A start-up that teaches control engineering needs its first robots in students' hands this year: a two-wheeled robot that balances itself and drives about a lab floor. It will sell 20 a year and has no money to sink into tooling. Students assemble the robots, let them fall many times and mend them at the bench. The theory taught has no play in the drives, so the robot should have none that matters.

The course software runs on a Raspberry Pi 3 B+ (85 × 56 mm, holes at 58 × 49 mm, 40-pin header), whose ports must stay within reach. The labs charge four-cell lithium packs with XT60 plugs. Use is indoors, dry, at 10 to 35 °C, on flat floors. Anyone nearby must be able to stop both drives with a slap, whatever the software does. Students will add accessories of their own.

The maker has a general workshop with a mill, lathe, laser cutter, sheet folder, printers and soldering bench, and ordinary suppliers of machined, cast, moulded and sheet parts, circuit boards and catalogue components.

| Need | Target or limit |
|---|---|
| Parts and shop time, each | €600 |
| Width × depth × height, with cables | 230 × 140 × 250 mm |
| Mass, ready to run | 2.0 kg |
| Supply | 14.8 V |
| Running time | 1.5 h |
| Speed | 1.5 m/s |
| Lean held at continuous current | 6° |
| Wheel angle, smallest step read | 0.1° |
| Slap on the stop, downward | 80 N |
| Hand push on any terminal | 20 N |
| Drives off after the computer hangs | 0.2 s |
| Falls from standing, each way | 20, hand-tool repairs only |
| Assembly by students | 2 h, no soldering |

# The design

Positions are in mm from the middle of the axle: x to the right, y to the rear, z up.

## What the wheels must hold up

1. **Load cases.** I budget 1.5 kg for the body, with its centre 75 mm above the axle; both are estimates. A 6° lean needs 1.5 × 9.81 × 0.075 × sin 6° = 0.115 N·m, or 0.058 N·m a wheel. The robot's own acceleration helps, so this errs on the safe side. The 80 N slap is five times the robot's weight, so it sets the wheel loads.

## Drives without play

2. **Direct drive.** A geared motor could be smaller, but 1° of play at a 55 mm wheel is 0.48 mm of free rolling, just where the robot stands still. A flat 690 rpm/V outrunner gives 0.0138 N·m per ampere: 0.069 N·m at a continuous 5 A and 0.20 N·m at 14.5 A for a second. At 1.5 m/s the wheel turns at only 520 rpm, so speed is plentiful and torque is scarce. That calls for a small wheel.

3. **A wheel round its motor.** The wheel is a cup over the 46.5 mm bell, with a 47.6 mm bore and 55 mm tread. The tread's centre is 4 mm beyond the outer bearing's. The slap lands at x = −36, so the left wheel takes 60 N of it and 8 N of weight; its outer bearing carries 68 × 16.4 / 12.4 = 90 N. A wheel outboard of the bell would nearly double that. Four M3 screws on a 15 mm circle carry the peak torque at 0.20 / 0.0075 / 4 = 7 N each, by friction. Their holes would allow 1.5° of slip each way, so the clamp that the PETG hub keeps after creep must be tested.

4. **Angle at the wheel.** A 14-bit magnetic encoder reads 360 / 16,384 = 0.022°. Its magnet sits in the wheel's centre and its board on a bar outside, where two screws release it; magnet and chip are 1.6 mm apart. The bar belongs to a fender that also guards the wheel. Tapered pegs locate motor mount and fender without play, and snug seats and the board's screws hold the rest to 0.25 mm off axis, before printing error.

5. **Smooth current.** Flat outrunners have little inductance, so each phase gets a 68 µH choke. Two in series limit the current's rise to 14.8 / 136 = 0.11 A/µs. They saturate at 18 A, above the peak. The fender carries three a side, between motor and driver.

## A spine with the pack behind it

6. **Battery upright.** The 5,000 mAh pack (43 × 42.5 × 133 mm, 480 g) stands on a deck behind a slab 80 wide and 12 thick. Laid across the deck, its centre would be 45 mm lower and the body's 0.48 / 1.5 × 45 = 14 mm lower; a shorter pendulum falls faster. The computer and the power board hang ahead of the slab and pull against the pack.

7. **Wheel load into the spine.** Side bulkheads 5.5 mm thick carry mount, fender and driver. The mount's two lower screws, which the wheel's overhang pulls on, run through into the central bulkhead.

8. **Printed PETG.** There are 16 printed shapes. At even €2,000 a mould, tools would cost €1,600 a robot in the first year. Laser-cut plates are cheap, but cradles, wheel arches and leaning posts would need many added brackets. Filament printing needs no tools. PETG stands more warmth than PLA beside the motors and the chokes, which give off 5² × 0.026 = 0.65 W each. In a 35 °C room the chokes reach some 50 °C, and PETG softens near 80 °C; the motors' heat at 5 A is still to be worked out.

## Boards that students can reach

9. **Computer and CAN board.** The computer sits high with its main ports upward, clear of the bow, and HDMI and audio to the right above the driver, all within reach once the driver's supply leads are pushed aside for an HDMI plug. A board stacked on it supplies 5 V and gives each driver its own CAN bus.

10. **Leaning drivers.** Upright drivers would be narrower. Tilted 30°, they face someone looking down, and the phase leads drop behind them to the chokes. Their terminals overhang the front screws by 27.9 mm; the board is 2 mm thick, so a hand push bends it about half as far as it would a 1.6 mm one, by (1.6 / 2)³.

11. **Inertial sensor on the axle.** A bridge under the deck puts it there, so pitching adds almost no false acceleration.

## Stopping whatever the software does

12. **One relay, two ways to open it.** The computer must keep pulsing a 0.1 s watchdog, and a latching button breaks the same relay's supply. The 6,000 µF behind it still feed 1 A for 0.006 × 14.8 = 0.09 s, and less for longer, so the power board needs a drain resistor, switched in as the relay opens so that it doesn't load the pack. The button's centre is 19.5 mm behind the slab. The slap pulls the bracket's upper screw with about 80 × 19.5 × 13 / (13² + 4²) = 110 N.

## Falling on guards

13. **Ears, bow and strap.** Unguarded, the relay and the fan would take a forward fall and the pack's top edge a backward one. So the fender ears reach 66 mm each way, and a bow round the computer's top reaches 70 mm forward. The floor then stays 6 mm from the fan, and 3 mm from a relay 22 mm tall, the most I allow on the power board. Behind, the battery strap is 35 mm high and 10 mm thick. One 7 mm high and 5 mm thick would stop 7 mm short of the floor, and the pack would land first; this one keeps the pack 6 mm clear, and its sides carry the blow into the slab. The guards add 0.04 kg, most of it high up, which raises the torque for a 6° lean to 0.060 N·m a wheel.

## Making

- Sixteen PETG shapes, 20 pieces, by filament printing. The central bulkhead prints on its side, so layers run along the slab and round the foot.
- Motor mounts are printed dense, since they carry the robot.
- One fender shape serves both sides.
- FR4 power, CAN and driver boards are soldered before assembly.
- 74 brass inserts are melted in, since students will undo the screws often. Six are spare, for accessories.

## Bought parts

Motors with bearings, encoders, magnets, chokes, computer, fan, inertial sensor, battery, stop button, connectors, standoffs and screws.

## Cables

- XT60 from the pack; XT30 pairs to the CAN board and drivers.
- Three phase leads a side, through the chokes to a keyed MR30 plug.
- Latched signal plugs; five ties. No cable crosses a turning joint.

## Assembly and service

1. Melt in the inserts; fit the side bulkheads.
2. Screw each motor to its mount, then the mount to the frame. Fit wheel and magnet.
3. Fit the driver bracket. Load the fender with its soldered harness, clamp and encoder, and screw it on.
4. Fit the driver and its lugs.
5. Fit rails, computer and CAN board, then the power board on its mount, then the front guard.
6. Fit the stop bracket and button; slide in the battery and strap it.
7. Fit the sensor bridge, plug in and tie the cables, then fit the fuse and the XT60 plug last.

To reach a wheel, cut the tie on the phase leads and undo three lugs, two plugs and two fender screws.

## Check against the brief

| Target | Verdict |
|---|---|
| €600 | Not costed, so open until parts and shop time are priced; served by printing, hobby motors and the shared fender |
| 230 × 140 × 250 mm | Met: about 200 × 136 × 215, the width estimated over the drivers' capacitors |
| 2.0 kg | Met: 1.40 kg plus six 40 g chokes and 0.04 kg of guards = 1.68 kg |
| 14.8 V | Met: 4 × 3.7 V |
| 1.5 h | To be tested; 74 Wh allows a mean of 49 W |
| 1.5 m/s | To be tested; 520 rpm is far below the motor's free speed |
| 6° lean | To be tested; 0.069 N·m against 0.060, on an estimated mass centre and a floor friction of 0.27 |
| 0.1° step | Met: 0.022° |
| 80 N slap | To be tested; 110 N on a screw, 90 N on a bearing |
| 20 N push | To be tested |
| 0.2 s | To be tested; 0.1 s plus the relay's release and the rail's drain |
| 20 falls each way | To be tested; ears, bow and strap meet the floor first, but their flexing, against 3 mm at the relay, is to be worked out |
| 2 h assembly | To be tested; 94 screws, no soldering |

**Weak spots, of which the first two stay open**

- A backward fall ends on the fender ears and the battery strap, a forward fall on the ears and the front guard. These are the first things to watch in the fall test, since only printed parts stand between the floor and the pack, the relay and the fan. A crushed lithium pack can catch fire, and a relay that cracks and sticks leaves only the soft-start transistor to cut the drives. A guard that cracks must be thickened, and the power board needs a check that the relay has opened.
- The bare printed tread needs a friction of about 0.3 for the continuous torque and 0.9 for the peak, so the peak is usable only on carpet or a mat. A lab floor calls for a rubber tyre, which the wheel doesn't have yet.
- Beside the wheels, the motor bells clear the floor by 4.25 mm and the mounts by 6.5 mm, enough for flat floors only.

design.py (build123d, millimetres) builds the pieces and their assembly, and ends with product, the parts list, where each made piece names the folder of its shop programs. Its other words: bodies: what moves as one, the first standing still; joins: how the copies of a body hold; joints: a tree, each at 0 in the pose drawn; holds_by: the pair that keeps a setting, or hand, or load; rolls: how it runs on the floor; cables: drawn only; order: each copy with the way it comes from, and how far; show: about six seconds of the product at work; along: threaded on before the wire is fixed; yearly: how many are made in a year; spec: the ratings, loads, sizes and flows of such a product; drives: what moves each axis; balances: it walks, flies, swims or balances. Part 1 of 3:

FILE: design.py
"""Bot: a printed robot that balances on two directly driven wheels.

The pieces of the frame have their origin in the middle of the axle, with x along it and the computer toward -y;
right and left are as seen from that side. The assembly stands turned by HEADING, so that it drives along x.
"""
from math import cos, radians, sin

from build123d import *


# ISO 4762 screws, M3 and M2.5, and their heat-set inserts
M3, M3_CLEAR, M3_SINK, M3_INSERT = 3, 3.4, 6.2, 4
M25, M25_INSERT = 2.5, 3.5
INSERT_LENGTH, INSERT_HOLE = 5, 6.5  # the hole leaves room for the melt and the screw's tip
WASHER_D, WASHER_THICK, LUG_SCREW = 6, 0.5, 6  # DIN 6900: the spring washer is captive on its screw
LEAD_IN = 0.4

# What keeps each encoder within 0.25 of its magnet's axis: snug seats for motor, shaft and magnet (0.05 each),
# tapered pegs under motor mount and fender (no play), and the encoder's screws (0.1)
SNUG = 0.1  # on the diameter; a printed seat comes out about that much small
PEG_D, PEG_TIP_D, PEG_LENGTH, MOUNT_PEG_Y, FENDER_PEG_Y = 4, 3.2, 2.4, 22, 43
NEST_HEIGHT, NEST_WIDTH = 1.2, 13

# Wheel
WHEEL_D, WHEEL_WIDTH, WHEEL_BORE, WHEEL_X = 55, 26, 47.6, 57.5
AXLE_Z = WHEEL_D / 2
SPOKES, HUB_R, HUB_THICK, RIM_R, SPOKE_DEPTH = 13, 11, 2, 23.2, 5.4
MAGNET_D, MAGNET_THICK, MAGNET_SUNK, MAGNET_POST_D = 6, 3, 1.2, 8.6  # 1.6 of air to the encoder

# Central bulkhead
HALF_WIDTH, SLAB_FRONT, SLAB_BACK, SLAB_TOP = 40, -24.5, -12.5, 178.5
SLAB_MID = (SLAB_FRONT + SLAB_BACK) / 2
FOOT_HALF, FOOT_POST, FOOT_BOTTOM, DECK_BOTTOM, DECK_TOP = 36, 12, -7, 18.5, 30.5
FOOT_WINDOW_WIDTH, FOOT_WINDOW_BOTTOM = 68, 3
NOTCH_WIDTH, NOTCH_TOP, NOTCH_BACK = 30, 46, 12
GRIP_WIDTH, GRIP_HEIGHT, GRIP_DEPTH = 50, 17, 4
TAB_Z, TAB_R, TAB_THICK = 122, 6, 8
CABLE_BAY_X, CABLE_BAY_FRONT, CABLE_BAY_BACK = 28, -3, 19
RELIEF, RELIEF_Z, RELIEF_DEPTH = (30, 108), 104, 8
SIDE_RELIEF, SIDE_RELIEF_AT = (10, 62), (26.5, 66)
DECK_RELIEF, DECK_RELIEF_Y = (50, 8), 19
SPARE_SIDE_Z, SPARE_TOP_X = (148.5, 123.5), 28.5

# Side bulkhead
SIDE_THICK, SIDE_TOP, SIDE_BACK, SIDE_LEG, SIDE_SINK, ARCH_R = 5.5, 127.5, 38.5, 37, 3, 17
SIDE_X = HALF_WIDTH + SIDE_THICK
EAR_Y, EAR_Z, EAR_R = 58, 35, 8  # the ears meet the floor first in a fall
SIDE_SCREWS = [(0, TAB_Z), (-30, 25), (30, 25)]
SIDE_WINDOW, SIDE_WINDOW_Z = (32, 31), 82

# Motor mount and 4822 outrunner
MOUNT_R, MOUNT_THICK, MOUNT_BORE, MOUNT_LUG_R, MOUNT_PITCH_R, MOUNT_SINK = 21, 5, 11, 4.7, 30, 2.2
MOTOR_X = SIDE_X + MOUNT_THICK
BASE_R, BASE_ARM, BASE_THICK, BASE_PITCH_R, NECK_D = 18.2, 8, 3.2, 12.5, 14.5
CAN_D, CAN_FROM, CAN_TO, MOTOR_LENGTH, BELL_PITCH_R, BELL_THICK = 46.5, 6.2, 17.6, 22.3, 7.5, 3
HUB_X = MOTOR_X + MOTOR_LENGTH + HUB_THICK
SLOTS, POLES, STATOR_D, STATOR_FROM, STATOR_HEIGHT, YOKE_R, TOOTH_WIDTH, TUBE_D = 24, 22, 40.4, 8.5, 7, 12.5, 1.6, 12
SHAFT_D, SHAFT_LENGTH, BEARING_D, BEARING_WIDTH, BEARING_AT = 4, 26, 9, 4, (1.6, 14)

# Fender, inductors and their clamp
FENDER_HALF, FENDER_ROOT, FENDER_TOP, FENDER_WAIST, FENDER_BOTTOM, FENDER_FACE, FENDER_WALL = 43, 47, 46.5, 31, -9.5, 82.5, 3.5
HOOD_BORE_R, HOOD_R, HOOD_X, EAR_THICK, EAR_SINK = 29.5, 33, 60.5, 7.5, 3.3
BAR_X, BAR_THICK, BAR_HEIGHT, BAR_HOLE = 88, 3.5, 11, 7.5
HOOD_BLEND = [(FENDER_FACE - 1, 32.7, 42), (FENDER_FACE + 0.6, 32.6, 36), (FENDER_FACE + 2.6, 32.4, 33.2), (BAR_X, 31.8, 32)]  # x, half width, half height
COIL_X, COIL_Z, COIL_PITCH, COIL_D, COIL_LENGTH, FLANGE_D, FLANGE_THICK = 76.5, 48, 30.5, 22, 16, 26, 3
CORE_D, COIL_PINS, COIL_PIN_LENGTH = 13, [(0, 8), (0, -8)], 2.5
CLAMP_WIDTH, CLAMP_BOTTOM, CLAMP_TOP, CLAMP_SINK = 11, 49.5, 64, 2.5
POCKET_X, POCKET_Y, POCKET_Z, POCKET_DEPTH, POCKET_WALL = 50.5, 29.5, 31, 8, 2  # the seat of the motor's socket

# Driver bracket: the driver leans out from the side bulkhead
DRIVER_CENTRE, DRIVER_LEAN, DRIVER_HOLES = (74.5, 11.5, 97.5), 30, (34, 39.5)
BRACKET_THICK, BRACKET_BAR, BRACKET_RIB, BRACKET_HEIGHT, BRACKET_TAB, BRACKET_SCREW_Z, BRACKET_SEAT = 7, 7, 7.7, 50, 10, (120, 55.5), 4
POST_D, POST_TIP_D, POST_TIP = 8.8, 7.2, 6

# Computer rails; Raspberry Pi 3 B+, 85 x 56 with holes 58 x 49
PI_SIZE, PI_HOLES, PI_Z, PI_THICK, STANDOFF = (56, 85), (49, 58), 130.5, 1.4, 16
PI_PORTS_Y, PI_USB_X, PI_NETWORK_X, STANDOFF_STUD = 54.5, (-19, -1), 17.75, 6
CARD, CARD_Y = (11, 15, 1), -27.5  # microSD
RAIL_X, RAIL_Z, RAIL_WIDTH, RAIL_THICK, RAIL_PAD, PAD_R = 33, (168.5, 108.5), 6.5, 3, 8, 4.2
TAIL_D, TAIL_LENGTH, TAIL_ROOM, PAD_TOP_R = 1.6, 1.5, 2.2, 3.5  # the soldered tails under the computer, and the room that the rails leave them

# Power board and its mount
POWER_X, POWER_Z, POWER_POST_R, POWER_POST = 28.5, (87.5, 47, 1), 5, 15
POWER_EAR_X, POWER_EAR_Z, POWER_EAR_THICK, POWER_BAR = 36, (83, 38), 3, 4.2

# Battery and strap
BATTERY = (43, 42.5, 133)
STRAP_X, STRAP_Z, STRAP_HEIGHT, STRAP_WALL, STRAP_BACK, STRAP_BOSS = 27.5, 104.5, 7, 2.4, 10, 4
STRAP_TOP = 136  # the band rises above its screws, and keeps the pack off the floor in a backward fall
PAD_LENGTH, PAD_FREE, PAD_FITTED = 38, 4, 2.8  # the strap hardly bows, and the foam presses the 4.7 N pack with at least 20 N
TONGUE_X, TONGUE_DEPTH, TONGUE_THICK, TONGUE_GAP = -14, 9, 4, 1  # the stop over the pack's corner

# Stop button of the 16 mm size, on a bracket behind the slab; it is the outside switch of the relay's stop loop
STOP_X, STOP_Y, STOP_Z, STOP_BUSH_D, STOP_FLAT, STOP_BUSH, STOP_DEPTH, STOP_TABS = -36, 7, 160, 16, 7.4, 10, 19, (6, 3)
STOP_COLLAR_D, STOP_COLLAR, STOP_STEM_D, STOP_HEAD_D, STOP_HEAD, STOP_TRAVEL, STOP_NUT_D, STOP_NUT = 20, 5, 12, 24, 8, 3, 20, 3
SHELF_R, SHELF_THICK, SHELF_EDGE, SHELF_BACK, SHELF_HEIGHT, SHELF_WEB = 11, 4, -23, 4, 22, 2.4
SHELF_SCREW_X, SHELF_SCREW_Z = -29.5, (151, 142)

# Front guard: a bow round the computer's top, no higher than the slab, so that it doesn't hinder a slap on the stop
GUARD_FRONT, GUARD_BAR, GUARD_THICK, GUARD_BOTTOM, GUARD_ROOT, GUARD_KNEE, GUARD_SEAT, GUARD_SCREW_Z = -70, 7, 6, 172, 156, -50, 3, (174, 161)

# Boards: outlines, and where their sockets stand (x, y, turn)
BOARD_THICK = 1.6
POWER_WIDTH, POWER_TOP, POWER_BOTTOM, POWER_LEG = 65.5, 91.5, 46, 8.5
POWER_XT60, POWER_XT30, POWER_ENABLE = (15.7, 54, 180), [(28.5, 76.5, 90), (-28.5, 76.5, 90), (-0.5, 87.3, 0)], (-11.5, 87.3, 0)
POWER_RELAY, POWER_FUSE, POWER_CAPS = (-7, 63.5, -90), (15.3, 69.5, 90), [(26.7, 63, -90), (-26.7, 63, -90)]
CAN_SIZE, CAN_XT30, CAN_SOCKETS, CAN_HEADER = (56, 65), (-14, 26, 0), [(13, 28.4, 0), (1, 28.4, 0)], (23.3, 12, 0)
CAN_CAPS, CAN_FAN_PADS = [(-14, 18.2, 0), (-14, 7, 0)], (-19.3, -10, 0)
CAN_SENSOR, CAN_ENABLE = (16, -15.5, 0), (15.5, -24, 0)
FAN_AT, FAN_SIZE, FAN_THICK, FAN_PITCH, FAN_VENT = (-3.5, -14), 25, 10, 20, 19  # 0.5 W, and open behind its three struts
DRIVER_WIDTH, DRIVER_BACK, DRIVER_FRONT = 42, 23.5, -51.5
DRIVER_THICK = 2  # stiff under a key on the overhanging terminals
DRIVER_XT30, DRIVER_CAN, DRIVER_ENCODER = [(-17.4, -29.2, -90), (17.4, -29.2, -90)], (-8.3, 19.4, 0), (5, 19.4, 0)
DRIVER_CAPS, PHASE_PITCH, PHASE_Y = [(-8.7, -25.3, -90), (8.7, -25.3, -90)], 12.8, -47.6
TERMINAL_D, TERMINAL_HOLE, TERMINAL_HEIGHT = 6.5, 4.3, 6

# Amass XT60, XT30 and MR30 and JST GH sockets (length, width, height, depth of the mouth)
XT60, XT30, MR30 = (15.6, 8.1, 15.5, 8), (10.2, 5.2, 10, 6), (13.4, 6, 12, 6)
GH2, GH4, GH5, GH9 = [(3.25 + 1.25 * ways, 4.25, 4.05, 3) for ways in (2, 4, 5, 9)]
XT60_LEGS, XT30_LEGS, XT30_FLAT_LEGS, MR30_PITCH = (7.2, 2.7), (5, 1.8), (5, 1.9), 3.5  # pitch, and the holes that take them
XT60_MOUTH, XT30_MOUTH = 16.4, 14  # from the legs to the rim of a socket that lies flat
FUSE_HOLDER, FUSE_PEG, FUSE, FUSE_BLADE, FUSE_BLADE_PITCH = (20, 6, 8, 6.5), 2.4, (19.1, 5.1, 12.3), (5.2, 0.65), 9.3  # ATO blade fuse
XT60_GRIP, XT30_GRIP, MR30_GRIP, GH_GRIP, SOCKET_WALL, PLUG_TIGHT = 8, 6, 8, 2.5, 0.7, 0.01
LUG_REACH, LUG_DROP, LUG_THICKNESS, LUG_BARREL_D, LUG_BARREL = 6, 9.5, 0.6, 3.8, 7
PIN_PITCH, PIN, PIN_LENGTH, HEADER_BASE = 2.54, 0.64, 6, 2.5

ENCODER_SIZE, ENCODER_PITCH, ENCODER_THICK = (29, 8), 21.5, 1.2
BRIDGE_X, BRIDGE_Y, BRIDGE_BOTTOM, BRIDGE_TOP, BRIDGE_SEAT = 34.5, -9, 4, 11, 14.5
ENCODER_SOCKET = Pos(0, -GH9[2] / 2, ENCODER_THICK + GH9[1] / 2) * Rot(-90, 0, 0)  # side entry
IMU_SIZE, IMU_HOLES, IMU_THICK, IMU_Z = (25, 16), (20, 10), 1.2, 3
IMU_SOCKET = Pos(-4, GH5[2] - IMU_SIZE[1] / 2, IMU_THICK + GH5[1] / 2) * Rot(90, 0, 0)  # side entry

# Leads and the ties that hold them
PHASE_LEAD, SIGNAL_LEAD, TIE_WIDTH, TIE_THICK, TIE_HEAD = 1.8, 2, 2.5, 1, (4.4, 3.4, 4.4)
PHASE_TIE_DEPTH, PHASE_BUNDLE = 17, [(1.9, -5), (0, -5.3), (-1.9, -5)]  # under the driver, round the lower front post
ENCODER_TIE_Y, ENCODER_LEAD = 20, ((BAR_THICK + SIGNAL_LEAD) / 2, 4.5)  # round the fender's bar
SENSOR_TIE_Z, SENSOR_LEAD = 17, (0, -(BOARD_THICK + SIGNAL_LEAD) / 2)  # round the power board's leg

SIDES = (1, -1)
ON_BASE = (Align.CENTER, Align.CENTER, Align.MIN)
UNDER = (Align.CENTER, Align.CENTER, Align.MAX)


def front(y):
    """A plane across the robot that looks forward; its axes are x and z."""
    return Plane.XZ.offset(-y)


def side(x):
    """A plane across the axle that looks to the right; its axes are y and z."""
    return Plane.YZ.offset(x)


def seats(plane, points):
    """Places on a plane, each with its z out of the material."""
    return [plane.location * Pos(point) for point in points]


def polar(radius, angles):
    return [(radius * cos(radians(a)), radius * sin(radians(a))) for a in angles]


def grid(pitch):
    return [(i * pitch[0] / 2, j * pitch[1] / 2) for j in SIDES for i in SIDES]


def turned(places):
    """The same places on the other side, half a turn about the upright."""
    return [Rot(0, 0, 180) * place for place in places]


def mirrored(places):
    """The same places in the mirror of the centre plane."""
    flip = lambda v: (-v.X, v.Y, v.Z)
    return [Plane(flip(p.position), flip(Plane(p).x_dir), flip(Plane(p).z_dir)).location for p in places]


def both(places):
    return [*places, *mirrored(places)]


def bore(places, d, depth):
    """A blind hole under each place."""
    with Locations(*places):
        Cylinder(d / 2, depth, align=UNDER, mode=Mode.SUBTRACT)


def sunk(places, depth, sink=20):
    """An M3 clearance hole under each head's seat, and the head's counterbore above it."""
    bore(places, M3_CLEAR, depth)
    with Locations(*places):
        Cylinder(M3_SINK / 2, sink, align=ON_BASE, mode=Mode.SUBTRACT)


def pegs(places, mode=Mode.ADD):
    """A tapered peg on each place, or its socket, which is a fifth deeper."""
    run = 1.2 if mode == Mode.SUBTRACT else 1
    with Locations(*places):
        Cone(PEG_D / 2, (PEG_D - run * (PEG_D - PEG_TIP_D)) / 2, run * PEG_LENGTH, align=ON_BASE, mode=mode)


def lead_in(place, d):
    """A chamfer at the mouth of the hole under a place."""
    with Locations(place):
        Cone(d / 2, d / 2 + LEAD_IN, LEAD_IN, align=UNDER, mode=Mode.SUBTRACT)


def hull(*circles):
    """The sketch stretched round circles (x, y, radius): their discs and the tangents between them."""
    with BuildSketch() as outline:
        for x, y, r in circles:
            with Locations((x, y)):
                Circle(r)
        corners = []
        for (x0, y0, r0), (x1, y1, r1) in zip(circles, (*circles[1:], circles[0])):
            along = Vector(x1 - x0, y1 - y0)
            lean = (r0 - r1) / along.length
            out = along.normalized() * lean + along.normalized().cross(Vector(0, 0, 1)) * (1 - lean**2) ** 0.5
            corners += [Vector(x0, y0) + out * r0, Vector(x1, y1) + out * r1]
        Polygon(*corners, align=None)
    return outline.sketch


def near(shapes, *points):
    """Of vertices or edges, the one nearest to each point."""
    return [min(shapes, key=lambda s: (s.center() - Vector(p)).length) for p in points]


# Where the screws and inserts sit (right side; the left is its mirror)
DRIVER_PLANE = Plane(DRIVER_CENTRE, x_dir=(sin(radians(DRIVER_LEAN)), 0, -cos(radians(DRIVER_LEAN))), z_dir=(cos(radians(DRIVER_LEAN)), 0, sin(radians(DRIVER_LEAN))))
PI_PLANE = front(SLAB_FRONT - RAIL_PAD).shift_origin((0, SLAB_FRONT - RAIL_PAD, PI_Z))
POWER_PLANE = front(SLAB_FRONT - POWER_POST)
MOUNT_LOW, MOUNT_HIGH = polar(MOUNT_PITCH_R, (0, 180)), polar(MOUNT_PITCH_R, (45, 135))
BASE_HOLES, BELL_HOLES = polar(BASE_PITCH_R, range(45, 360, 90)), polar(BELL_PITCH_R, range(0, 360, 90))
EAR_HOLES = [(s * EAR_Y, EAR_Z) for s in SIDES]
BRACKET_HOLES = [(DRIVER_CENTRE[1], z) for z in BRACKET_SCREW_Z]
RAIL_HOLES = [(RAIL_X, z) for z in RAIL_Z]
POWER_EARS = [(s * POWER_EAR_X, z) for z in POWER_EAR_Z for s in SIDES]
POWER_HOLES = [(s * POWER_X, z) for z in POWER_Z for s in SIDES]
CLAMP_HOLES = [(COIL_X, s * COIL_PITCH / 2) for s in SIDES]
COILS = [(k * COIL_PITCH, COIL_Z) for k in (-1, 0, 1)]
ENCODER_HOLES = [(s * ENCODER_PITCH / 2, 0) for s in SIDES]
MOUNT_PEGS = seats(side(SIDE_X), [(s * MOUNT_PEG_Y, 0) for s in SIDES])
FENDER_PEGS = seats(side(SIDE_X), [(s * FENDER_PEG_Y, EAR_Z) for s in SIDES])
below = lambda z: Plane((0, 0, z), x_dir=(-1, 0, 0), z_dir=(0, 0, -1))
behind = lambda y: Plane((0, y, 0), x_dir=(-1, 0, 0), z_dir=(0, 1, 0))
STRAP_HOLES = [(s * STRAP_X, STRAP_Z) for s in SIDES]
SHELF_HOLES = [(-SHELF_SCREW_X, z) for z in SHELF_SCREW_Z]
BRIDGE_HOLES = [(s * BRIDGE_X, BRIDGE_Y) for s in SIDES]
GUARD_HOLES = [(SLAB_MID, z) for z in GUARD_SCREW_Z]
IMU_SCREWS = grid(IMU_HOLES)[::2]
FAN_HOLES = [(FAN_AT[0] + x, FAN_AT[1] + y) for x, y in grid((FAN_PITCH, FAN_PITCH))]

CENTRAL_INSERTS = [
    *both(seats(front(SLAB_FRONT), RAIL_HOLES)),
    *seats(front(SLAB_FRONT), POWER_EARS),
    *seats(POWER_PLANE, POWER_HOLES[4:]),
    *both(seats(side(HALF_WIDTH), SIDE_SCREWS + MOUNT_LOW)),
    *seats(behind(SLAB_BACK), STRAP_HOLES + SHELF_HOLES),
    *seats(below(DECK_BOTTOM), BRIDGE_HOLES),
    *both(seats(side(HALF_WIDTH), GUARD_HOLES)),
    *both(seats(side(HALF_WIDTH), [(SLAB_MID, z) for z in SPARE_SIDE_Z])),  # six spare ones for accessories
    *both(seats(Plane.XY.offset(SLAB_TOP), [(SPARE_TOP_X, SLAB_MID)])),
]
SIDE_INSERTS = seats(side(SIDE_X), EAR_HOLES + MOUNT_HIGH + BRACKET_HOLES)
BAR_INSERTS = seats(side(BAR_X), ENCODER_HOLES)
CLAMP_INSERTS = seats(Plane.XY.offset(FENDER_TOP), CLAMP_HOLES)
BRACKET_INSERTS = seats(DRIVER_PLANE, grid(DRIVER_HOLES))
RAIL_INSERTS = seats(PI_PLANE, grid(PI_HOLES)[::2])
POWER_INSERTS = seats(POWER_PLANE, POWER_HOLES[:4])
IMU_INSERTS = seats(below(IMU_Z), IMU_SCREWS)


def make_central_bulkhead():
    post_y, window_z = FOOT_HALF - FOOT_POST / 2, (FOOT_WINDOW_BOTTOM + DECK_BOTTOM) / 2
    with BuildPart() as bulkhead:
        # Slab, deck and the two posts of the foot
        with BuildSketch(Plane.YZ) as profile:
            with Locations((SLAB_MID, DECK_TOP)):
                Rectangle(SLAB_BACK - SLAB_FRONT, SLAB_TOP - DECK_TOP, align=(Align.CENTER, Align.MIN))
            with Locations((0, FOOT_BOTTOM)):
                Rectangle(2 * FOOT_HALF, DECK_TOP - FOOT_BOTTOM, align=(Align.CENTER, Align.MIN))
                Rectangle(2 * (FOOT_HALF - FOOT_POST), DECK_BOTTOM - FOOT_BOTTOM, align=(Align.CENTER, Align.MIN), mode=Mode.SUBTRACT)
            fillet(profile.vertices().group_by(Axis.Y)[-1], 2.5)
            fillet(profile.vertices().group_by(Axis.Y)[0], 5)
            fillet(near(profile.vertices(), (-FOOT_HALF, DECK_TOP), (FOOT_HALF, DECK_TOP)), 5)
            fillet(near(profile.vertices(), (SLAB_FRONT, DECK_TOP)), 2)
        extrude(amount=HALF_WIDTH, both=True)
        # Window through both posts
        with BuildSketch(Plane.XZ):
            with Locations((0, window_z)):
                RectangleRounded(FOOT_WINDOW_WIDTH, DECK_BOTTOM - FOOT_WINDOW_BOTTOM, 5)
        extrude(amount=FOOT_HALF, both=True, mode=Mode.SUBTRACT)
        for face in bulkhead.faces().filter_by(Plane.XZ):
            if abs(face.center().Y) > FOOT_HALF - 0.1:
                fillet(face.inner_wires().edges(), 2.5)
        # Notch for the battery lead and the sensor cables
        with BuildSketch(front(NOTCH_BACK)):
            with Locations((0, NOTCH_TOP)):
                RectangleRounded(NOTCH_WIDTH, NOTCH_TOP - window_z + 4, 4, align=(Align.CENTER, Align.MAX))
        extrude(amount=NOTCH_BACK + FOOT_HALF, mode=Mode.SUBTRACT)
        rim = [e for e in bulkhead.edges(Select.NEW) if e.center().Y < SLAB_FRONT + 0.1 and e.center().Z > DECK_BOTTOM + 0.1]
        fillet(rim, 2)
        # Bays in the deck's sides, for the leads of accessories
        with BuildSketch(Plane.XY.offset(DECK_BOTTOM)):
            with Locations(*[(s * HALF_WIDTH, (CABLE_BAY_FRONT + CABLE_BAY_BACK) / 2) for s in SIDES]):
                RectangleRounded(2 * (HALF_WIDTH - CABLE_BAY_X), CABLE_BAY_BACK - CABLE_BAY_FRONT, 6)
        extrude(amount=DECK_TOP - DECK_BOTTOM, mode=Mode.SUBTRACT)
        # Finger grip in both faces of the slab
        for y, way in ((SLAB_FRONT, -1), (SLAB_BACK, 1)):
            with BuildSketch(front(y)):
                with Locations((0, SLAB_TOP)):
                    RectangleRounded(GRIP_WIDTH, 2 * GRIP_HEIGHT, 4)
            extrude(amount=way * GRIP_DEPTH, mode=Mode.SUBTRACT)
            new = bulkhead.edges(Select.NEW)
            fillet([e for e in new if abs(e.center().Y - y) < 2.4 and abs(e.tangent_at(0.5).Y) < 0.9], 1.5)
        # Reliefs ahead of the battery, which lies on the two ribs between them, and under the deck
        with BuildSketch(front(SLAB_BACK)):
            with Locations((0, RELIEF_Z)):
                RectangleRounded(*RELIEF, 10)
            with Locations(*[(s * SIDE_RELIEF_AT[0], SIDE_RELIEF_AT[1]) for s in SIDES]):
                RectangleRounded(*SIDE_RELIEF, 4)
        extrude(amount=RELIEF_DEPTH, mode=Mode.SUBTRACT)
        with BuildSketch(Plane.XY.offset(DECK_BOTTOM)):
            with Locations((0, DECK_RELIEF_Y)):
                RectangleRounded(*DECK_RELIEF, 3)
        extrude(amount=RELIEF_DEPTH, mode=Mode.SUBTRACT)
        # Lugs for the side bulkheads' top screws
        with BuildSketch(side(HALF_WIDTH)) as lug:
            with Locations((SLAB_BACK, TAB_Z)):
                Rectangle(-SLAB_BACK, 2 * TAB_R, align=(Align.MIN, Align.CENTER))
                Rectangle(2, 4 * TAB_R, align=(Align.MAX, Align.CENTER))
            with Locations((0, TAB_Z)):
                Circle(TAB_R)
            fillet(near(lug.vertices(), *[(SLAB_BACK, TAB_Z + s * TAB_R) for s in SIDES]), 4)
        mirror(extrude(amount=-TAB_THICK), Plane.YZ)
        # Bosses for the power board's legs
        with Locations(*seats(POWER_PLANE, POWER_HOLES[4:])):
            Cylinder(4.3, POWER_POST - SLAB_FRONT - post_y, align=UNDER)
        bore(CENTRAL_INSERTS, M3_INSERT, INSERT_HOLE)
    return bulkhead.part


def make_right_side_bulkhead():
    ear_top, ear_bottom = EAR_Z + EAR_R, EAR_Z - EAR_R
    half = [(EAR_Y + EAR_R, ear_top), (EAR_Y + EAR_R, ear_bottom), (SIDE_LEG, ear_bottom), (SIDE_LEG, -8), (21, -8), (ARCH_R - 0.5, 4)]
    upper = [(SLAB_FRONT, ear_top), (SLAB_FRONT, 114), (-9, SIDE_TOP), (29, SIDE_TOP), (SIDE_BACK, 99), (SIDE_BACK, ear_top)]
    with BuildPart() as bulkhead:
        with BuildSketch(side(HALF_WIDTH)) as outline:
            Polygon(*[(-y, z) for y, z in half[::-1]], *upper, *half, align=None)
            Circle(ARCH_R, mode=Mode.SUBTRACT)
            fillet(near(outline.vertices(), *[(s * y, z) for y, z in half[:2] for s in SIDES]), EAR_R - 0.1)
            fillet(near(outline.vertices(), *[(s * y, z) for y, z in half[3:5] for s in SIDES]), 7)
            fillet(near(outline.vertices(), *[(s * SIDE_LEG, ear_bottom) for s in SIDES]), 4)
            fillet(near(outline.vertices(), *upper), 6)
            with Locations((DRIVER_CENTRE[1], SIDE_WINDOW_Z)):
                RectangleRounded(*SIDE_WINDOW, 4, mode=Mode.SUBTRACT)
        extrude(amount=SIDE_THICK, dir=(1, 0, 0))
        pegs(MOUNT_PEGS + FENDER_PEGS)
        bore(SIDE_INSERTS, M3_INSERT, SIDE_THICK)
        bore(seats(side(SIDE_X), MOUNT_LOW), M3_CLEAR, SIDE_THICK)
        sunk(seats(side(SIDE_X - SIDE_SINK), SIDE_SCREWS), SIDE_THICK)
    return bulkhead.part


def make_left_side_bulkhead():
    with BuildPart() as bulkhead:
        add(make_right_side_bulkhead())
        mirror(about=Plane.YZ, mode=Mode.REPLACE)
    return bulkhead.part


def make_motor_mount():
    with BuildPart() as mount:
        with BuildSketch(side(SIDE_X)) as outline:
            Circle(MOUNT_R)
            for y, z in MOUNT_LOW + MOUNT_HIGH:
                SlotCenterPoint((y * 0.75, z * 0.75), (y, z), 2 * MOUNT_LUG_R)
            fillet([v for v in outline.vertices() if abs(Vector(v).length - MOUNT_R) < 0.01], 3)
            Circle(MOUNT_BORE / 2, mode=Mode.SUBTRACT)
        extrude(amount=MOUNT_THICK)
        # Four cups centre the motor by the arms of its base
        with BuildSketch(side(MOTOR_X)):
            with PolarLocations(0, 2, start_angle=45, angular_range=180):
                Rectangle(2 * MOUNT_R, NEST_WIDTH)
            Circle(MOUNT_R - 0.5, mode=Mode.INTERSECT)
            Circle(BASE_PITCH_R, mode=Mode.SUBTRACT)
        extrude(amount=NEST_HEIGHT)
        for turn in (45, 135):
            with BuildSketch(side(MOTOR_X)):
                SlotOverall(2 * BASE_R + SNUG, BASE_ARM + SNUG, rotation=turn)
            arm = extrude(amount=NEST_HEIGHT - LEAD_IN, mode=Mode.SUBTRACT)
            extrude(arm.faces().sort_by(Axis.X)[-1], LEAD_IN, taper=-45, mode=Mode.SUBTRACT)
        pegs(MOUNT_PEGS, Mode.SUBTRACT)
        sunk(seats(side(MOTOR_X - MOUNT_SINK), MOUNT_LOW + MOUNT_HIGH), MOUNT_THICK)
        bore(seats(side(MOTOR_X), BASE_HOLES), M3_CLEAR, MOUNT_THICK)
    return mount.part


def make_wheel():
    """A cup over the motor's bell; z runs outward from its open end."""
    seat = MOTOR_X + MOTOR_LENGTH - WHEEL_X
    with BuildPart() as wheel:
        with BuildSketch(Plane.XZ) as section:
            with BuildLine():
                Polyline((HUB_R + 3, seat), (0, seat), (0, seat + HUB_THICK), (HUB_R, seat + HUB_THICK))
                RadiusArc((HUB_R, seat + HUB_THICK), (RIM_R, WHEEL_WIDTH - 1), 22)
                Polyline((RIM_R, WHEEL_WIDTH - 1), (RIM_R + 1, WHEEL_WIDTH), (WHEEL_D / 2, WHEEL_WIDTH), (WHEEL_D / 2, 0), (WHEEL_BORE / 2 + LEAD_IN, 0), (WHEEL_BORE / 2, LEAD_IN),
                         (WHEEL_BORE / 2, WHEEL_WIDTH - SPOKE_DEPTH), (RIM_R - 0.8, WHEEL_WIDTH - SPOKE_DEPTH), (HUB_R + 3, seat))
            make_face()
            chamfer(near(section.vertices(), (WHEEL_D / 2, WHEEL_WIDTH)), 1.2)
            chamfer(near(section.vertices(), (WHEEL_D / 2, 0)), LEAD_IN)
        revolve(axis=Axis.Z)
        # Forked spokes: a long window between two spokes, a short one in each fork
        with BuildSketch(mode=Mode.PRIVATE) as long_window:
            Polygon((HUB_R - 0.3, 0), (14.5, -2.4), (RIM_R - 0.2, -2.4), (RIM_R - 0.2, 2.4), (14.5, 2.4), align=None)
            fillet(long_window.vertices(), 1.2)
        with BuildSketch(mode=Mode.PRIVATE) as fork_window:
            Polygon((17, 0), (RIM_R - 0.1, -1.9), (RIM_R - 0.1, 1.9), align=None)
            fillet(fork_window.vertices(), 0.4)
        with BuildSketch():
            with PolarLocations(0, SPOKES, start_angle=90):
                add(long_window.sketch)
            with PolarLocations(0, SPOKES, start_angle=90 + 180 / SPOKES):
                add(fork_window.sketch)
        extrude(amount=WHEEL_WIDTH, mode=Mode.SUBTRACT)
        sunk(seats(Plane.XY.offset(seat + HUB_THICK), BELL_HOLES), HUB_THICK)
        # The shaft's end pilots the wheel, and a post in line with it brings the magnet up to the encoder
        with Locations((0, 0, seat)):
            Cylinder(MAGNET_POST_D / 2, WHEEL_WIDTH - seat, align=ON_BASE)
        bore([Pos(0, 0, WHEEL_WIDTH)], SHAFT_D + SNUG, WHEEL_WIDTH)
        lead_in(Pos(0, 0, seat) * Rot(180, 0, 0), SHAFT_D + SNUG)
        bore([Pos(0, 0, WHEEL_WIDTH)], MAGNET_D + SNUG, MAGNET_SUNK)
    return wheel.part


def flank(half):
    """The fender seen from the side: upright at the inductors, drawn in toward the wheel."""
    with BuildSketch() as outline:
        add(hull((half - 20, FENDER_WAIST, 20), (half - 20, 60, 20), (20 - half, 60, 20), (20 - half, FENDER_WAIST, 20), (0, 0, HOOD_R)))
    return outline.sketch


def make_fender():
    ear_top, ear_bottom, cradle_x = EAR_Z + EAR_R, EAR_Z - EAR_R, COIL_X - CLAMP_WIDTH / 2
    with BuildPart() as fender:
        loft([side(SIDE_X) * flank(FENDER_ROOT), side(FENDER_FACE) * flank(FENDER_HALF)], ruled=True)
        fillet(fender.faces().sort_by(Axis.X)[-1].edges(), 4)
        # The hood swells out of the face
        with Locations(side(COIL_X)):
            Cylinder(HOOD_R - 0.8, FENDER_FACE - COIL_X, align=ON_BASE)
        for x, across, high in HOOD_BLEND:
            with BuildSketch(side(x)):
                Ellipse(across, high)
        loft()
        # Seen from the front: the top rises to the cradles, and the skirt is cut back round the motor mount
        with BuildSketch(Plane.XZ) as elevation:
            corners = [(SIDE_X, ear_top), (SIDE_X + EAR_THICK, ear_top), (cradle_x, FENDER_TOP), (BAR_X + 1, FENDER_TOP), (BAR_X + 1, FENDER_BOTTOM),
                       (HOOD_X, FENDER_BOTTOM), (HOOD_X - 1, 7), (SIDE_X + 3, ear_bottom), (SIDE_X, ear_bottom)]
            Polygon(*corners, align=None)
            fillet(near(elevation.vertices(), corners[5]), 4)
            fillet(near(elevation.vertices(), corners[6]), 20)
        extrude(amount=EAR_Y, both=True, mode=Mode.INTERSECT)
        # Ears
        with BuildPart() as ears:
            with BuildSketch(side(SIDE_X)):
                with Locations((0, EAR_Z)):
                    SlotCenterToCenter(2 * EAR_Y, 2 * EAR_R)
            extrude(amount=EAR_THICK)
            fillet(ears.faces().sort_by(Axis.X)[-1].edges(), 2.5)
        # Open well behind the cradles, for the inductors' inner flanges and the motor leads
        with BuildSketch(side(SIDE_X)):
            with Locations((0, 20)):
                RectangleRounded(2 * (FENDER_HALF - FENDER_WALL), 40, 10, align=(Align.CENTER, Align.MIN))
            Circle(HOOD_R - 0.5, mode=Mode.SUBTRACT)
        extrude(amount=cradle_x - SIDE_X, mode=Mode.SUBTRACT)
        with BuildSketch(Plane.XY):
            with Locations((SIDE_X, 0)):
                RectangleRounded(2 * (HOOD_X - SIDE_X - 1.5), 2 * (FENDER_HALF - FENDER_WALL - 2), 4)
        extrude(amount=FENDER_TOP, mode=Mode.SUBTRACT)
        # A pocket for the motor's socket at each end of the well, so that one fender serves both sides
        with BuildSketch(Plane.XY.offset(POCKET_Z - POCKET_WALL)):
            with Locations((POCKET_X, 0)):
                Rectangle(MR30[1] + 2 * POCKET_WALL, 2 * FENDER_HALF - FENDER_WALL)
                Rectangle(MR30[1] + 2 * POCKET_WALL, 2 * (POCKET_Y - POCKET_WALL) - MR30[0], mode=Mode.SUBTRACT)
            # The slot for its leads is open toward the cradles, so that the soldered harness goes in from above
            with Locations(*[(POCKET_X - MR30[1] / 4, s * POCKET_Y) for s in SIDES]):
                Rectangle(MR30[1] + POCKET_WALL, 3 * MR30_PITCH, align=(Align.MIN, Align.CENTER), mode=Mode.SUBTRACT)
        extrude(amount=POCKET_WALL + POCKET_DEPTH)
        with BuildSketch(Plane.XY.offset(POCKET_Z + POCKET_DEPTH - LEAD_IN)) as pockets:
            with Locations(*[(POCKET_X, s * POCKET_Y) for s in SIDES]):
                Rectangle(MR30[1] + 2 * SNUG, MR30[0] + 2 * SNUG)
        extrude(amount=LEAD_IN - POCKET_DEPTH, mode=Mode.SUBTRACT)
        extrude(pockets.sketch, LEAD_IN, taper=-45, mode=Mode.SUBTRACT)
        pegs(FENDER_PEGS, Mode.SUBTRACT)
        # Wheel arch, and the bar across it that carries the encoder
        bore([side(BAR_X).location], 2 * HOOD_BORE_R, BAR_X - SIDE_X)
        with BuildSketch(side(BAR_X)):
            Rectangle(2 * HOOD_R, BAR_HEIGHT)
            Circle(HOOD_BORE_R + 1, mode=Mode.INTERSECT)
        extrude(amount=-BAR_THICK)
        with Locations(*BAR_INSERTS):
            Cylinder(4, INSERT_LENGTH, align=UNDER)
        bore([side(BAR_X).location], BAR_HOLE, 2 * BAR_THICK)
        bore(BAR_INSERTS, M3_INSERT, INSERT_HOLE)
        # Three cradles, with room for the inductors' flanges at both ends
        bore(seats(side(BAR_X), COILS), COIL_D, BAR_X - COIL_X + COIL_LENGTH / 2)
        bore(seats(side(BAR_X), COILS), FLANGE_D + 0.5, BAR_X - COIL_X - COIL_LENGTH / 2 + 0.3)
        bore(seats(side(COIL_X - COIL_LENGTH / 2 + 0.3), COILS), FLANGE_D + 0.5, FLANGE_THICK + 0.8)
        bore(CLAMP_INSERTS, M3_INSERT, INSERT_HOLE)
        sunk(seats(side(SIDE_X + EAR_THICK - EAR_SINK), EAR_HOLES), EAR_THICK)
    return fender.part


def make_inductor_clamp():
    with BuildPart() as clamp:
        with BuildSketch(side(COIL_X)) as outline:
            with Locations((0, CLAMP_BOTTOM)):
                Rectangle(2 * FENDER_HALF + 1, CLAMP_TOP - CLAMP_BOTTOM, align=(Align.CENTER, Align.MIN))
            fillet(outline.vertices().group_by(Axis.Y)[-1], 14)
            with Locations(*COILS):
                Circle(COIL_D / 2, mode=Mode.SUBTRACT)
        extrude(amount=CLAMP_WIDTH / 2, both=True)
        sunk(seats(Plane.XY.offset(CLAMP_TOP - CLAMP_SINK), CLAMP_HOLES), CLAMP_TOP - CLAMP_BOTTOM)
    return clamp.part


def make_right_driver_bracket():
    y, (across, along), lean = DRIVER_CENTRE[1], DRIVER_HOLES, radians(DRIVER_LEAN)
    post, rib = across / 2, across / 2 - BRACKET_RIB

    def spot(u, depth=None, x=None):
        """Seen from the front: u down the board from its middle, and so deep under it, or as far as x."""
        top = DRIVER_PLANE.from_local_coords((u, 0))
        depth = depth or (top.X - x) / cos(lean)
        return top.X - depth * cos(lean), top.Z - depth * sin(lean)

    with BuildPart() as bracket:
        # Two crossbars, each with a tab
        with BuildSketch(side(SIDE_X)) as bars:
            with Locations((y, SIDE_WINDOW_Z + 1)):
                RectangleRounded(along + 2, BRACKET_HEIGHT, 7)
            with Locations((y, sum(BRACKET_SCREW_Z) / 2)):
                SlotCenterToCenter(BRACKET_SCREW_Z[0] - BRACKET_SCREW_Z[1], BRACKET_TAB, rotation=90)
            fillet(near(bars.vertices(), *[(y + dy, SIDE_WINDOW_Z + 1 + dz) for dy, dz in grid((BRACKET_TAB, BRACKET_HEIGHT))]), 2)
            with Locations((y, SIDE_WINDOW_Z)):
                RectangleRounded(*SIDE_WINDOW, 4, mode=Mode.SUBTRACT)
        extrude(amount=BRACKET_THICK - 0.4)
        fillet(bracket.faces().sort_by(Axis.X)[-1].edges(), 1.2)
        # Two cheeks, each a bar with the ribs of two posts
        with BuildPart(mode=Mode.PRIVATE) as cheek:
            with BuildSketch(front(y)) as outline:
                upper, lower = ([spot(s * post, x=SIDE_X), spot(s * post, POST_TIP), spot(s * (post - 4), POST_TIP), spot(s * rib, POST_TIP + 4.5), spot(s * rib, x=SIDE_X + BRACKET_THICK)] for s in (-1, 1))
                Polygon(*lower, *upper[::-1], align=None)
                fillet(near(outline.vertices(), upper[4], lower[4]), 4)
                fillet(near(outline.vertices(), upper[3], lower[3]), 3)
            extrude(amount=BRACKET_BAR / 2, both=True)
            inner = [e for e in cheek.edges() if abs(e.tangent_at(0.5).Y) < 0.5 and e.center().X > SIDE_X + 1 and abs(DRIVER_PLANE.to_local_coords(e.center()).X) < post - 3]
            fillet(inner, 1.8)
        with Locations(*[(0, s * along / 2, 0) for s in SIDES]):
            add(cheek.part)
        # Four leaning posts
        with Locations(*BRACKET_INSERTS):
            Cone(POST_D / 2, POST_TIP_D / 2, POST_TIP, align=UNDER)
            with Locations((0, 0, -POST_TIP)):
                Cylinder(POST_D / 2, 60, align=UNDER)
        split(bisect_by=side(SIDE_X))
        sunk(seats(side(SIDE_X + BRACKET_SEAT), BRACKET_HOLES), BRACKET_SEAT)
        bore(BRACKET_INSERTS, M3_INSERT, INSERT_HOLE)
    return bracket.part


def make_left_driver_bracket():
    with BuildPart() as bracket:
        add(make_right_driver_bracket())
        mirror(about=Plane.YZ, mode=Mode.REPLACE)
    return bracket.part


def make_right_rail():
    pad_x, top, bottom = PI_HOLES[0] / 2, PI_Z + PI_HOLES[1] / 2, PI_Z - PI_HOLES[1] / 2
    base, strip, pad = front(SLAB_FRONT), front(SLAB_FRONT - RAIL_THICK), front(SLAB_FRONT - RAIL_PAD + TAIL_ROOM)
    with BuildPart() as rail:
        with BuildSketch(base):
            with Locations((RAIL_X, sum(RAIL_Z) / 2)):
                SlotCenterToCenter(RAIL_Z[0] - RAIL_Z[1], RAIL_WIDTH, rotation=90)
            add(hull((pad_x, top, PAD_R), (RAIL_X, top - 9, 2), (RAIL_X, top + 7, 2)))
            add(hull((pad_x, bottom, PAD_R), (RAIL_X, RAIL_Z[1], RAIL_WIDTH / 2), (RAIL_X, RAIL_Z[1] + 13, 2)))
        extrude(amount=RAIL_THICK)
        # The pads rise from the strip on gussets, which end below the tails of the computer's header
        with BuildSketch(strip):
            Polygon((pad_x + 1.5, top - PAD_R), (RAIL_X + 1, top - 10), (RAIL_X + 1, top + 5.5), (pad_x + 1.5, top + PAD_R), align=None)
        with BuildSketch(pad):
            Polygon((pad_x + 1.5, top - 3.5), (pad_x + 4.5, top - 3.5), (pad_x + 4.5, top + 3.5), (pad_x + 1.5, top + 3.5), align=None)
        loft()
        with BuildSketch(strip):
            Polygon((pad_x - 2.5, bottom + 3), (pad_x + 3.5, bottom), (RAIL_X, RAIL_Z[1] + 4), (RAIL_X - 1, RAIL_Z[1] + 13), align=None)
        with BuildSketch(pad):
            Polygon((pad_x - 2.5, bottom + 3), (pad_x + 3.5, bottom), (pad_x + 4, bottom + 6), (pad_x + 1, bottom + 8), align=None)
        loft()
        with Locations(*RAIL_INSERTS):
            Cone(PAD_R, PAD_TOP_R, TAIL_ROOM, align=UNDER)
            with Locations((0, 0, -TAIL_ROOM)):
                Cylinder(PAD_R, RAIL_PAD - TAIL_ROOM, align=UNDER)
        sunk(seats(strip, RAIL_HOLES), RAIL_THICK)
        bore(RAIL_INSERTS, M25_INSERT, INSERT_HOLE - 0.5)
    return rail.part


def make_left_rail():
    with BuildPart() as rail:
        add(make_right_rail())
        mirror(about=Plane.YZ, mode=Mode.REPLACE)
    return rail.part


def make_power_mount():
    base = front(SLAB_FRONT)
    with BuildPart() as mount:
        # Crossbar and two legs
        with BuildSketch(base):
            with Locations((0, POWER_Z[0])):
                Rectangle(2 * POWER_X, POWER_BAR)
            with Locations(*[(s * POWER_X, sum(POWER_Z[:2]) / 2) for s in SIDES]):
                Rectangle(POWER_BAR + 0.6, POWER_Z[0] - POWER_Z[1])
        extrude(amount=POWER_BAR)
        fillet(mount.faces().sort_by(Axis.Y)[0].edges(), 1)
        # Each post has an ear beside it, on a gusset
        for (x, z), (ear_x, ear_z) in zip(POWER_HOLES, POWER_EARS):
            with BuildSketch(base):
                add(hull((x, z, POWER_POST_R - 0.2), (ear_x, ear_z, 3.4)))
            extrude(amount=POWER_EAR_THICK)
            with BuildSketch(base.offset(POWER_EAR_THICK)):
                with Locations((x + (ear_x - x) * 0.3, z + (ear_z - z) * 0.3)):
                    Circle(POWER_POST_R - 0.8)
            with BuildSketch(base.offset(POWER_POST / 2)):
                with Locations((x, z)):
                    Circle(POWER_POST_R - 0.8)
            loft()
        with Locations(*POWER_INSERTS):
            Cylinder(POWER_POST_R, POWER_POST, align=UNDER)
        sunk(seats(front(SLAB_FRONT - POWER_EAR_THICK), POWER_EARS), POWER_EAR_THICK)
        bore(POWER_INSERTS, M3_INSERT, INSERT_HOLE)
    return mount.part


def make_battery_strap():
    width, depth = BATTERY[0] + 1, BATTERY[1] + PAD_FITTED
    with BuildPart() as strap:
        with BuildSketch(Plane.XY.offset(STRAP_Z - STRAP_HEIGHT / 2)) as band:
            with Locations((0, SLAB_BACK)):
                Rectangle(width + 2 * STRAP_WALL, depth + STRAP_BACK, align=(Align.CENTER, Align.MIN))
                Rectangle(2 * STRAP_X, STRAP_BOSS, align=(Align.CENTER, Align.MIN))
                Rectangle(width, depth, align=(Align.CENTER, Align.MIN), mode=Mode.SUBTRACT)
            fillet(band.vertices().group_by(Axis.Y)[-1], STRAP_WALL + 1.5)
            fillet(near(band.vertices(), *[(s * width / 2, SLAB_BACK + depth) for s in SIDES]), 1.5)
        extrude(amount=STRAP_TOP - STRAP_Z + STRAP_HEIGHT / 2)
        heads = seats(behind(SLAB_BACK + STRAP_BOSS), STRAP_HOLES)
        with Locations(*heads):
            Cylinder(STRAP_HEIGHT / 2, STRAP_BOSS, align=UNDER)
        sunk(heads, STRAP_BOSS, 2 * M3)
    return strap.part


def make_stop_bracket():
    """A shelf for the stop button beside the battery, and a tongue that keeps the battery from sliding up"""
    tongue_z = DECK_TOP + BATTERY[2] + TONGUE_GAP
    with BuildPart() as bracket:
        with BuildSketch(Plane.XY.offset(STOP_Z)):
            add(hull((STOP_X, STOP_Y, SHELF_R), (1 - HALF_WIDTH, SLAB_BACK + 1, 1), (SHELF_EDGE - 1, SLAB_BACK + 1, 1), (SHELF_EDGE - 4, STOP_Y + 4, 4)))
            with Locations((STOP_X, STOP_Y)):
                add(stop_bush(3 * SNUG), mode=Mode.SUBTRACT)
        extrude(amount=-SHELF_THICK)
        # Back plate, and two webs between it and the shelf
        with BuildSketch(Plane.XY.offset(STOP_Z - SHELF_THICK)):
            with Locations((SHELF_EDGE, SLAB_BACK)):
                RectangleRounded(HALF_WIDTH + SHELF_EDGE, SHELF_BACK, 1, align=(Align.MAX, Align.MIN))
        extrude(amount=SHELF_THICK - SHELF_HEIGHT)
        for x, reach in ((SHELF_EDGE, STOP_Y + 3), (SHELF_WEB - HALF_WIDTH, STOP_Y - STOP_NUT_D / 2 - 0.5)):
            with BuildSketch(side(x)):
                Polygon((SLAB_BACK + 1, STOP_Z - SHELF_HEIGHT), (SLAB_BACK + SHELF_BACK, STOP_Z - SHELF_HEIGHT), (reach, STOP_Z - SHELF_THICK), (SLAB_BACK + 1, STOP_Z - SHELF_THICK), align=None)
            extrude(amount=-SHELF_WEB)
        with BuildSketch(front(SLAB_BACK)) as tongue:
            root = SHELF_EDGE - TONGUE_THICK
            Polygon((root, STOP_Z - 1), (SHELF_EDGE, STOP_Z - 1), (SHELF_EDGE, tongue_z), (TONGUE_X, tongue_z), (TONGUE_X, tongue_z + TONGUE_THICK), (root, tongue_z + TONGUE_THICK), align=None)
            fillet(tongue.vertices().group_by(Axis.Y)[-1], 2)
            fillet(near(tongue.vertices(), (SHELF_EDGE, tongue_z)), 1.5)
        extrude(amount=-TONGUE_DEPTH)
        bore(seats(behind(SLAB_BACK + SHELF_BACK), SHELF_HOLES), M3_CLEAR, SHELF_BACK)
    return bracket.part


def make_front_guard():
    """A bow round the computer's top, which meets the floor before the boards do"""
    back, outer, middle = SLAB_BACK - 0.5, HALF_WIDTH + GUARD_THICK, (GUARD_BOTTOM + SLAB_TOP) / 2
    with BuildPart() as guard:
        # Two arms, deep at the root and clear of the CAN leads that pass below
        with BuildSketch(side(HALF_WIDTH)):
            Polygon((back, GUARD_ROOT), (back, SLAB_TOP), (GUARD_FRONT, SLAB_TOP), (GUARD_FRONT, GUARD_BOTTOM), (GUARD_KNEE, GUARD_BOTTOM), (SLAB_FRONT - 1, GUARD_ROOT), align=None)
        mirror(extrude(amount=GUARD_THICK, dir=(1, 0, 0)), Plane.YZ)
        # The bar between them
        with BuildSketch(Plane.XY.offset(GUARD_BOTTOM)):
            with Locations((0, GUARD_FRONT)):
                Rectangle(2 * outer, GUARD_BAR, align=(Align.CENTER, Align.MIN))
        extrude(amount=SLAB_TOP - GUARD_BOTTOM)
        fillet(near(guard.edges(), *[(s * x, y, middle) for x, y in ((outer, GUARD_FRONT), (HALF_WIDTH, GUARD_FRONT + GUARD_BAR)) for s in SIDES]), 4)
        sunk(both(seats(side(HALF_WIDTH + GUARD_SEAT), GUARD_HOLES)), GUARD_THICK)
    return guard.part


def make_sensor_bridge():
    with BuildPart() as bridge:
        with BuildSketch(Plane.XY.offset(BRIDGE_BOTTOM)):
            add(hull((-BRIDGE_X, BRIDGE_Y, 4.6), (BRIDGE_X, BRIDGE_Y, 4.6), (12, 5, 4.6), (-12, 5, 4.6)))
        extrude(amount=BRIDGE_TOP - BRIDGE_BOTTOM)
        with BuildSketch(Plane.XY.offset(BRIDGE_TOP)):
            with Locations(*[(x * (1 - 1.5 / BRIDGE_X), y) for x, y in BRIDGE_HOLES]):
                SlotCenterToCenter(3, 9.2)
        extrude(amount=DECK_BOTTOM - BRIDGE_TOP)
        with Locations(*IMU_INSERTS):
            Cylinder(3.4, BRIDGE_BOTTOM - IMU_Z, align=UNDER)
        sunk(seats(below(BRIDGE_SEAT), BRIDGE_HOLES), DECK_BOTTOM - BRIDGE_SEAT)
        bore(seats(below(IMU_Z), grid(IMU_HOLES)), M25_INSERT, BRIDGE_TOP - IMU_Z)
    return bridge.part


# Circuit boards, bare: the underside is z = 0


def leg_holes(sockets, legs):
    for x, y, turn in sockets:
        with Locations(Pos(x, y) * Rot(0, 0, turn)), GridLocations(legs[0], 0, 2, 1):
            Circle(legs[1] / 2, mode=Mode.SUBTRACT)


def make_power_board():
    with BuildPart() as board:
        with BuildSketch() as outline:
            with Locations((0, POWER_TOP)):
                Rectangle(POWER_WIDTH, POWER_TOP - POWER_BOTTOM, align=(Align.CENTER, Align.MAX))
            fillet(outline.vertices().group_by(Axis.Y)[-1], 4)
            with Locations(*[(s * POWER_X, sum(POWER_Z[1:]) / 2 + 2) for s in SIDES]):
                SlotCenterToCenter(POWER_Z[1] - POWER_Z[2] + 4, POWER_LEG, rotation=90)
            fillet(near(outline.vertices(), *[(s * (POWER_X - POWER_LEG / 2), POWER_BOTTOM) for s in SIDES]), 3)
            with Locations(*POWER_HOLES):
                Circle(1.6, mode=Mode.SUBTRACT)
            leg_holes([POWER_XT60], XT60_LEGS)
            leg_holes(POWER_XT30, XT30_LEGS)
            with Locations(POWER_FUSE[:2]):
                Circle(FUSE_PEG / 2, mode=Mode.SUBTRACT)
        extrude(amount=BOARD_THICK)
    return board.part


def make_can_board():
    """A Raspberry Pi HAT: 65 x 56, holes 58 x 49."""
    with BuildPart() as board:
        with BuildSketch():
            RectangleRounded(*CAN_SIZE, 3)
            with Locations(*grid(PI_HOLES)):
                Circle(1.35, mode=Mode.SUBTRACT)
            with Locations(FAN_AT):
                Circle(FAN_VENT / 2, mode=Mode.SUBTRACT)
            with Locations(*FAN_HOLES):
                Circle(1.6, mode=Mode.SUBTRACT)
            leg_holes([CAN_XT30], XT30_FLAT_LEGS)
        extrude(amount=BOARD_THICK)
    return board.part


def make_driver_board():
    with BuildPart() as board:
        with BuildSketch():
            with Locations((0, DRIVER_BACK)):
                RectangleRounded(DRIVER_WIDTH, DRIVER_BACK - DRIVER_FRONT, 3, align=(Align.CENTER, Align.MAX))
            with Locations(*grid(DRIVER_HOLES)):
                Circle(1.6, mode=Mode.SUBTRACT)
            leg_holes(DRIVER_XT30, XT30_LEGS)
            with Locations((0, PHASE_Y)), GridLocations(PHASE_PITCH, 0, 3, 1):
                Circle(TERMINAL_HOLE / 2, mode=Mode.SUBTRACT)
        extrude(amount=DRIVER_THICK)
    return board.part


# The bought motor: z runs outward from the back of its base


def ring(outer, inner, start, length):
    with BuildPart() as tube:
        with BuildSketch(Plane.XY.offset(start)):
            Circle(outer / 2)
            Circle(inner / 2, mode=Mode.SUBTRACT)
        extrude(amount=length)
    return tube.part

def make_motor_base():
    with BuildPart() as base:
        with BuildSketch():
            Circle(BASE_PITCH_R - 2)
            with PolarLocations(0, 2, start_angle=45, angular_range=180):
                SlotOverall(2 * BASE_R, BASE_ARM)
        extrude(amount=BASE_THICK)
        Cylinder(NECK_D / 2, STATOR_FROM, align=ON_BASE)
        Cylinder(TUBE_D / 2, BEARING_AT[1] + BEARING_WIDTH, align=ON_BASE)
        Cylinder(BEARING_D / 2 - 0.6, MOTOR_LENGTH, align=ON_BASE, mode=Mode.SUBTRACT)
        bore([Pos(0, 0, BEARING_AT[0] + BEARING_WIDTH), Pos(0, 0, BEARING_AT[1]) * Rot(180, 0, 0)], BEARING_D, BEARING_AT[0] + BEARING_WIDTH)
        bore(seats(Plane.XY.offset(BASE_THICK), BASE_HOLES), M3, BASE_THICK)
    return base.part


def make_motor_stator():
    """Laminations: a yoke, and teeth with shoes"""
    with BuildPart() as stator:
        with BuildSketch(Plane.XY.offset(STATOR_FROM)):
            Circle(YOKE_R)
            with PolarLocations(0, SLOTS):
                Rectangle(STATOR_D / 2 - 0.5, TOOTH_WIDTH, align=(Align.MIN, Align.CENTER))
            with PolarLocations(STATOR_D / 2 - 0.1, SLOTS):
                Rectangle(0.9, 4, align=(Align.MAX, Align.CENTER))
            Circle(TUBE_D / 2, mode=Mode.SUBTRACT)
        extrude(amount=STATOR_HEIGHT)
    return stator.part


def make_motor_winding():
    """One coil round each tooth, and the ring of their connections"""
    with BuildPart() as winding:
        with BuildSketch(Plane.YZ.offset(YOKE_R + 0.5)) as turn:
            with Locations((0, STATOR_FROM + STATOR_HEIGHT / 2)):
                Rectangle(TOOTH_WIDTH + 1.6, STATOR_HEIGHT + 2.6)
                chamfer(turn.vertices(), 0.8)
                Rectangle(TOOTH_WIDTH, STATOR_HEIGHT, mode=Mode.SUBTRACT)
        coil = extrude(amount=STATOR_D / 2 - YOKE_R - 1.7, mode=Mode.PRIVATE)
        add(ring(2 * YOKE_R + 3, 2 * YOKE_R - 3, STATOR_FROM - 1.5, 1))
        with PolarLocations(0, SLOTS):
            add(coil)
    return winding.part


def make_motor_bell():
    hub = BEARING_AT[1] + BEARING_WIDTH
    with BuildPart() as bell:
        with BuildSketch(Plane.XZ):
            Polygon((SHAFT_D / 2, hub), (2.8, hub), (2.8, MOTOR_LENGTH - BELL_THICK), (17, MOTOR_LENGTH - BELL_THICK), (CAN_D / 2 - 2.5, CAN_TO - 0.5), (CAN_D / 2 - 0.5, CAN_TO - 0.5),
                    (CAN_D / 2 - 0.5, CAN_TO), (18, MOTOR_LENGTH), (SHAFT_D / 2, MOTOR_LENGTH), align=None)
        revolve(axis=Axis.Z)
        with BuildSketch():
            Circle(CAN_D / 2)
            with PolarLocations(0, 2, angular_range=180):
                Rectangle(CAN_D + 1, 8, mode=Mode.SUBTRACT)
        extrude(amount=MOTOR_LENGTH, mode=Mode.SUBTRACT)
        add(ring(CAN_D, CAN_D - 2, CAN_FROM, CAN_TO - CAN_FROM))
        bore(seats(Plane.XY.offset(MOTOR_LENGTH), BELL_HOLES), M3, BELL_THICK)
    return bell.part


def make_motor_magnets():
    """The poles that line the bell, as one ring"""
    with BuildPart() as magnets:
        add(ring(CAN_D - 2, STATOR_D + 0.8, STATOR_FROM - 0.5, STATOR_HEIGHT + 1))
        with PolarLocations(STATOR_D / 2, POLES):
            Box(3.2, 1.2, 2 * CAN_TO, mode=Mode.SUBTRACT)
    return magnets.part


def make_motor_shaft():
    with BuildPart() as shaft:
        Cylinder(SHAFT_D / 2, SHAFT_LENGTH, align=ON_BASE)
        chamfer(shaft.edges().sort_by(Axis.Z)[-1], 0.3)
        add(ring(SHAFT_D, 3.2, BEARING_AT[0] - 0.6, 0.6), mode=Mode.SUBTRACT)
    return shaft.part


def make_motor_circlip():
    with BuildPart() as clip:
        add(ring(5.6, 3.2, BEARING_AT[0] - 0.6, 0.6))
        Box(3, 2.2, 2 * BEARING_WIDTH, align=(Align.MIN, Align.CENTER, Align.MIN), mode=Mode.SUBTRACT)
    return clip.part


def make_bearing_inner_ring():
    return ring(5.6, SHAFT_D, 0, BEARING_WIDTH)


def make_bearing_outer_ring():
    """With its balls and shields as one solid"""
    with BuildPart() as outer:
        add(ring(BEARING_D, 7.4, 0, BEARING_WIDTH))
        add(ring(7.4, 5.7, 0.3, BEARING_WIDTH - 0.6))
    return outer.part


# Other bought parts


def make_magnet():
    with BuildPart() as magnet:
        Cylinder(MAGNET_D / 2, MAGNET_THICK, align=ON_BASE)
        chamfer(magnet.edges().filter_by(GeomType.CIRCLE), 0.15)
    return magnet.part


def make_inductor_core():
    """A ferrite bobbin; the winding's two ends stand out of its inner flange as pins of the same solid"""
    with BuildPart() as core:
        Cylinder(FLANGE_D / 2, COIL_LENGTH + 2 * FLANGE_THICK)
        fillet(core.edges().filter_by(GeomType.CIRCLE), 0.6)
        add(ring(FLANGE_D + 1, CORE_D, -COIL_LENGTH / 2, COIL_LENGTH), mode=Mode.SUBTRACT)
        with Locations(*[(x, y, -COIL_LENGTH / 2 - FLANGE_THICK) for x, y in COIL_PINS]):
            Cylinder(0.6, COIL_PIN_LENGTH, align=UNDER)
    return core.part


def make_inductor_winding():
    return ring(COIL_D, CORE_D, -COIL_LENGTH / 2, COIL_LENGTH)


def make_battery():
    with BuildPart() as battery:
        Box(*BATTERY, align=ON_BASE)
        fillet(battery.edges(), 2.5)
    return battery.part


def make_battery_pad():
    """Drawn free; y = 0 is its sticky face."""
    with BuildPart() as pad:
        Box(PAD_LENGTH, PAD_FREE, STRAP_HEIGHT, align=(Align.CENTER, Align.MAX, Align.CENTER))
    return pad.part
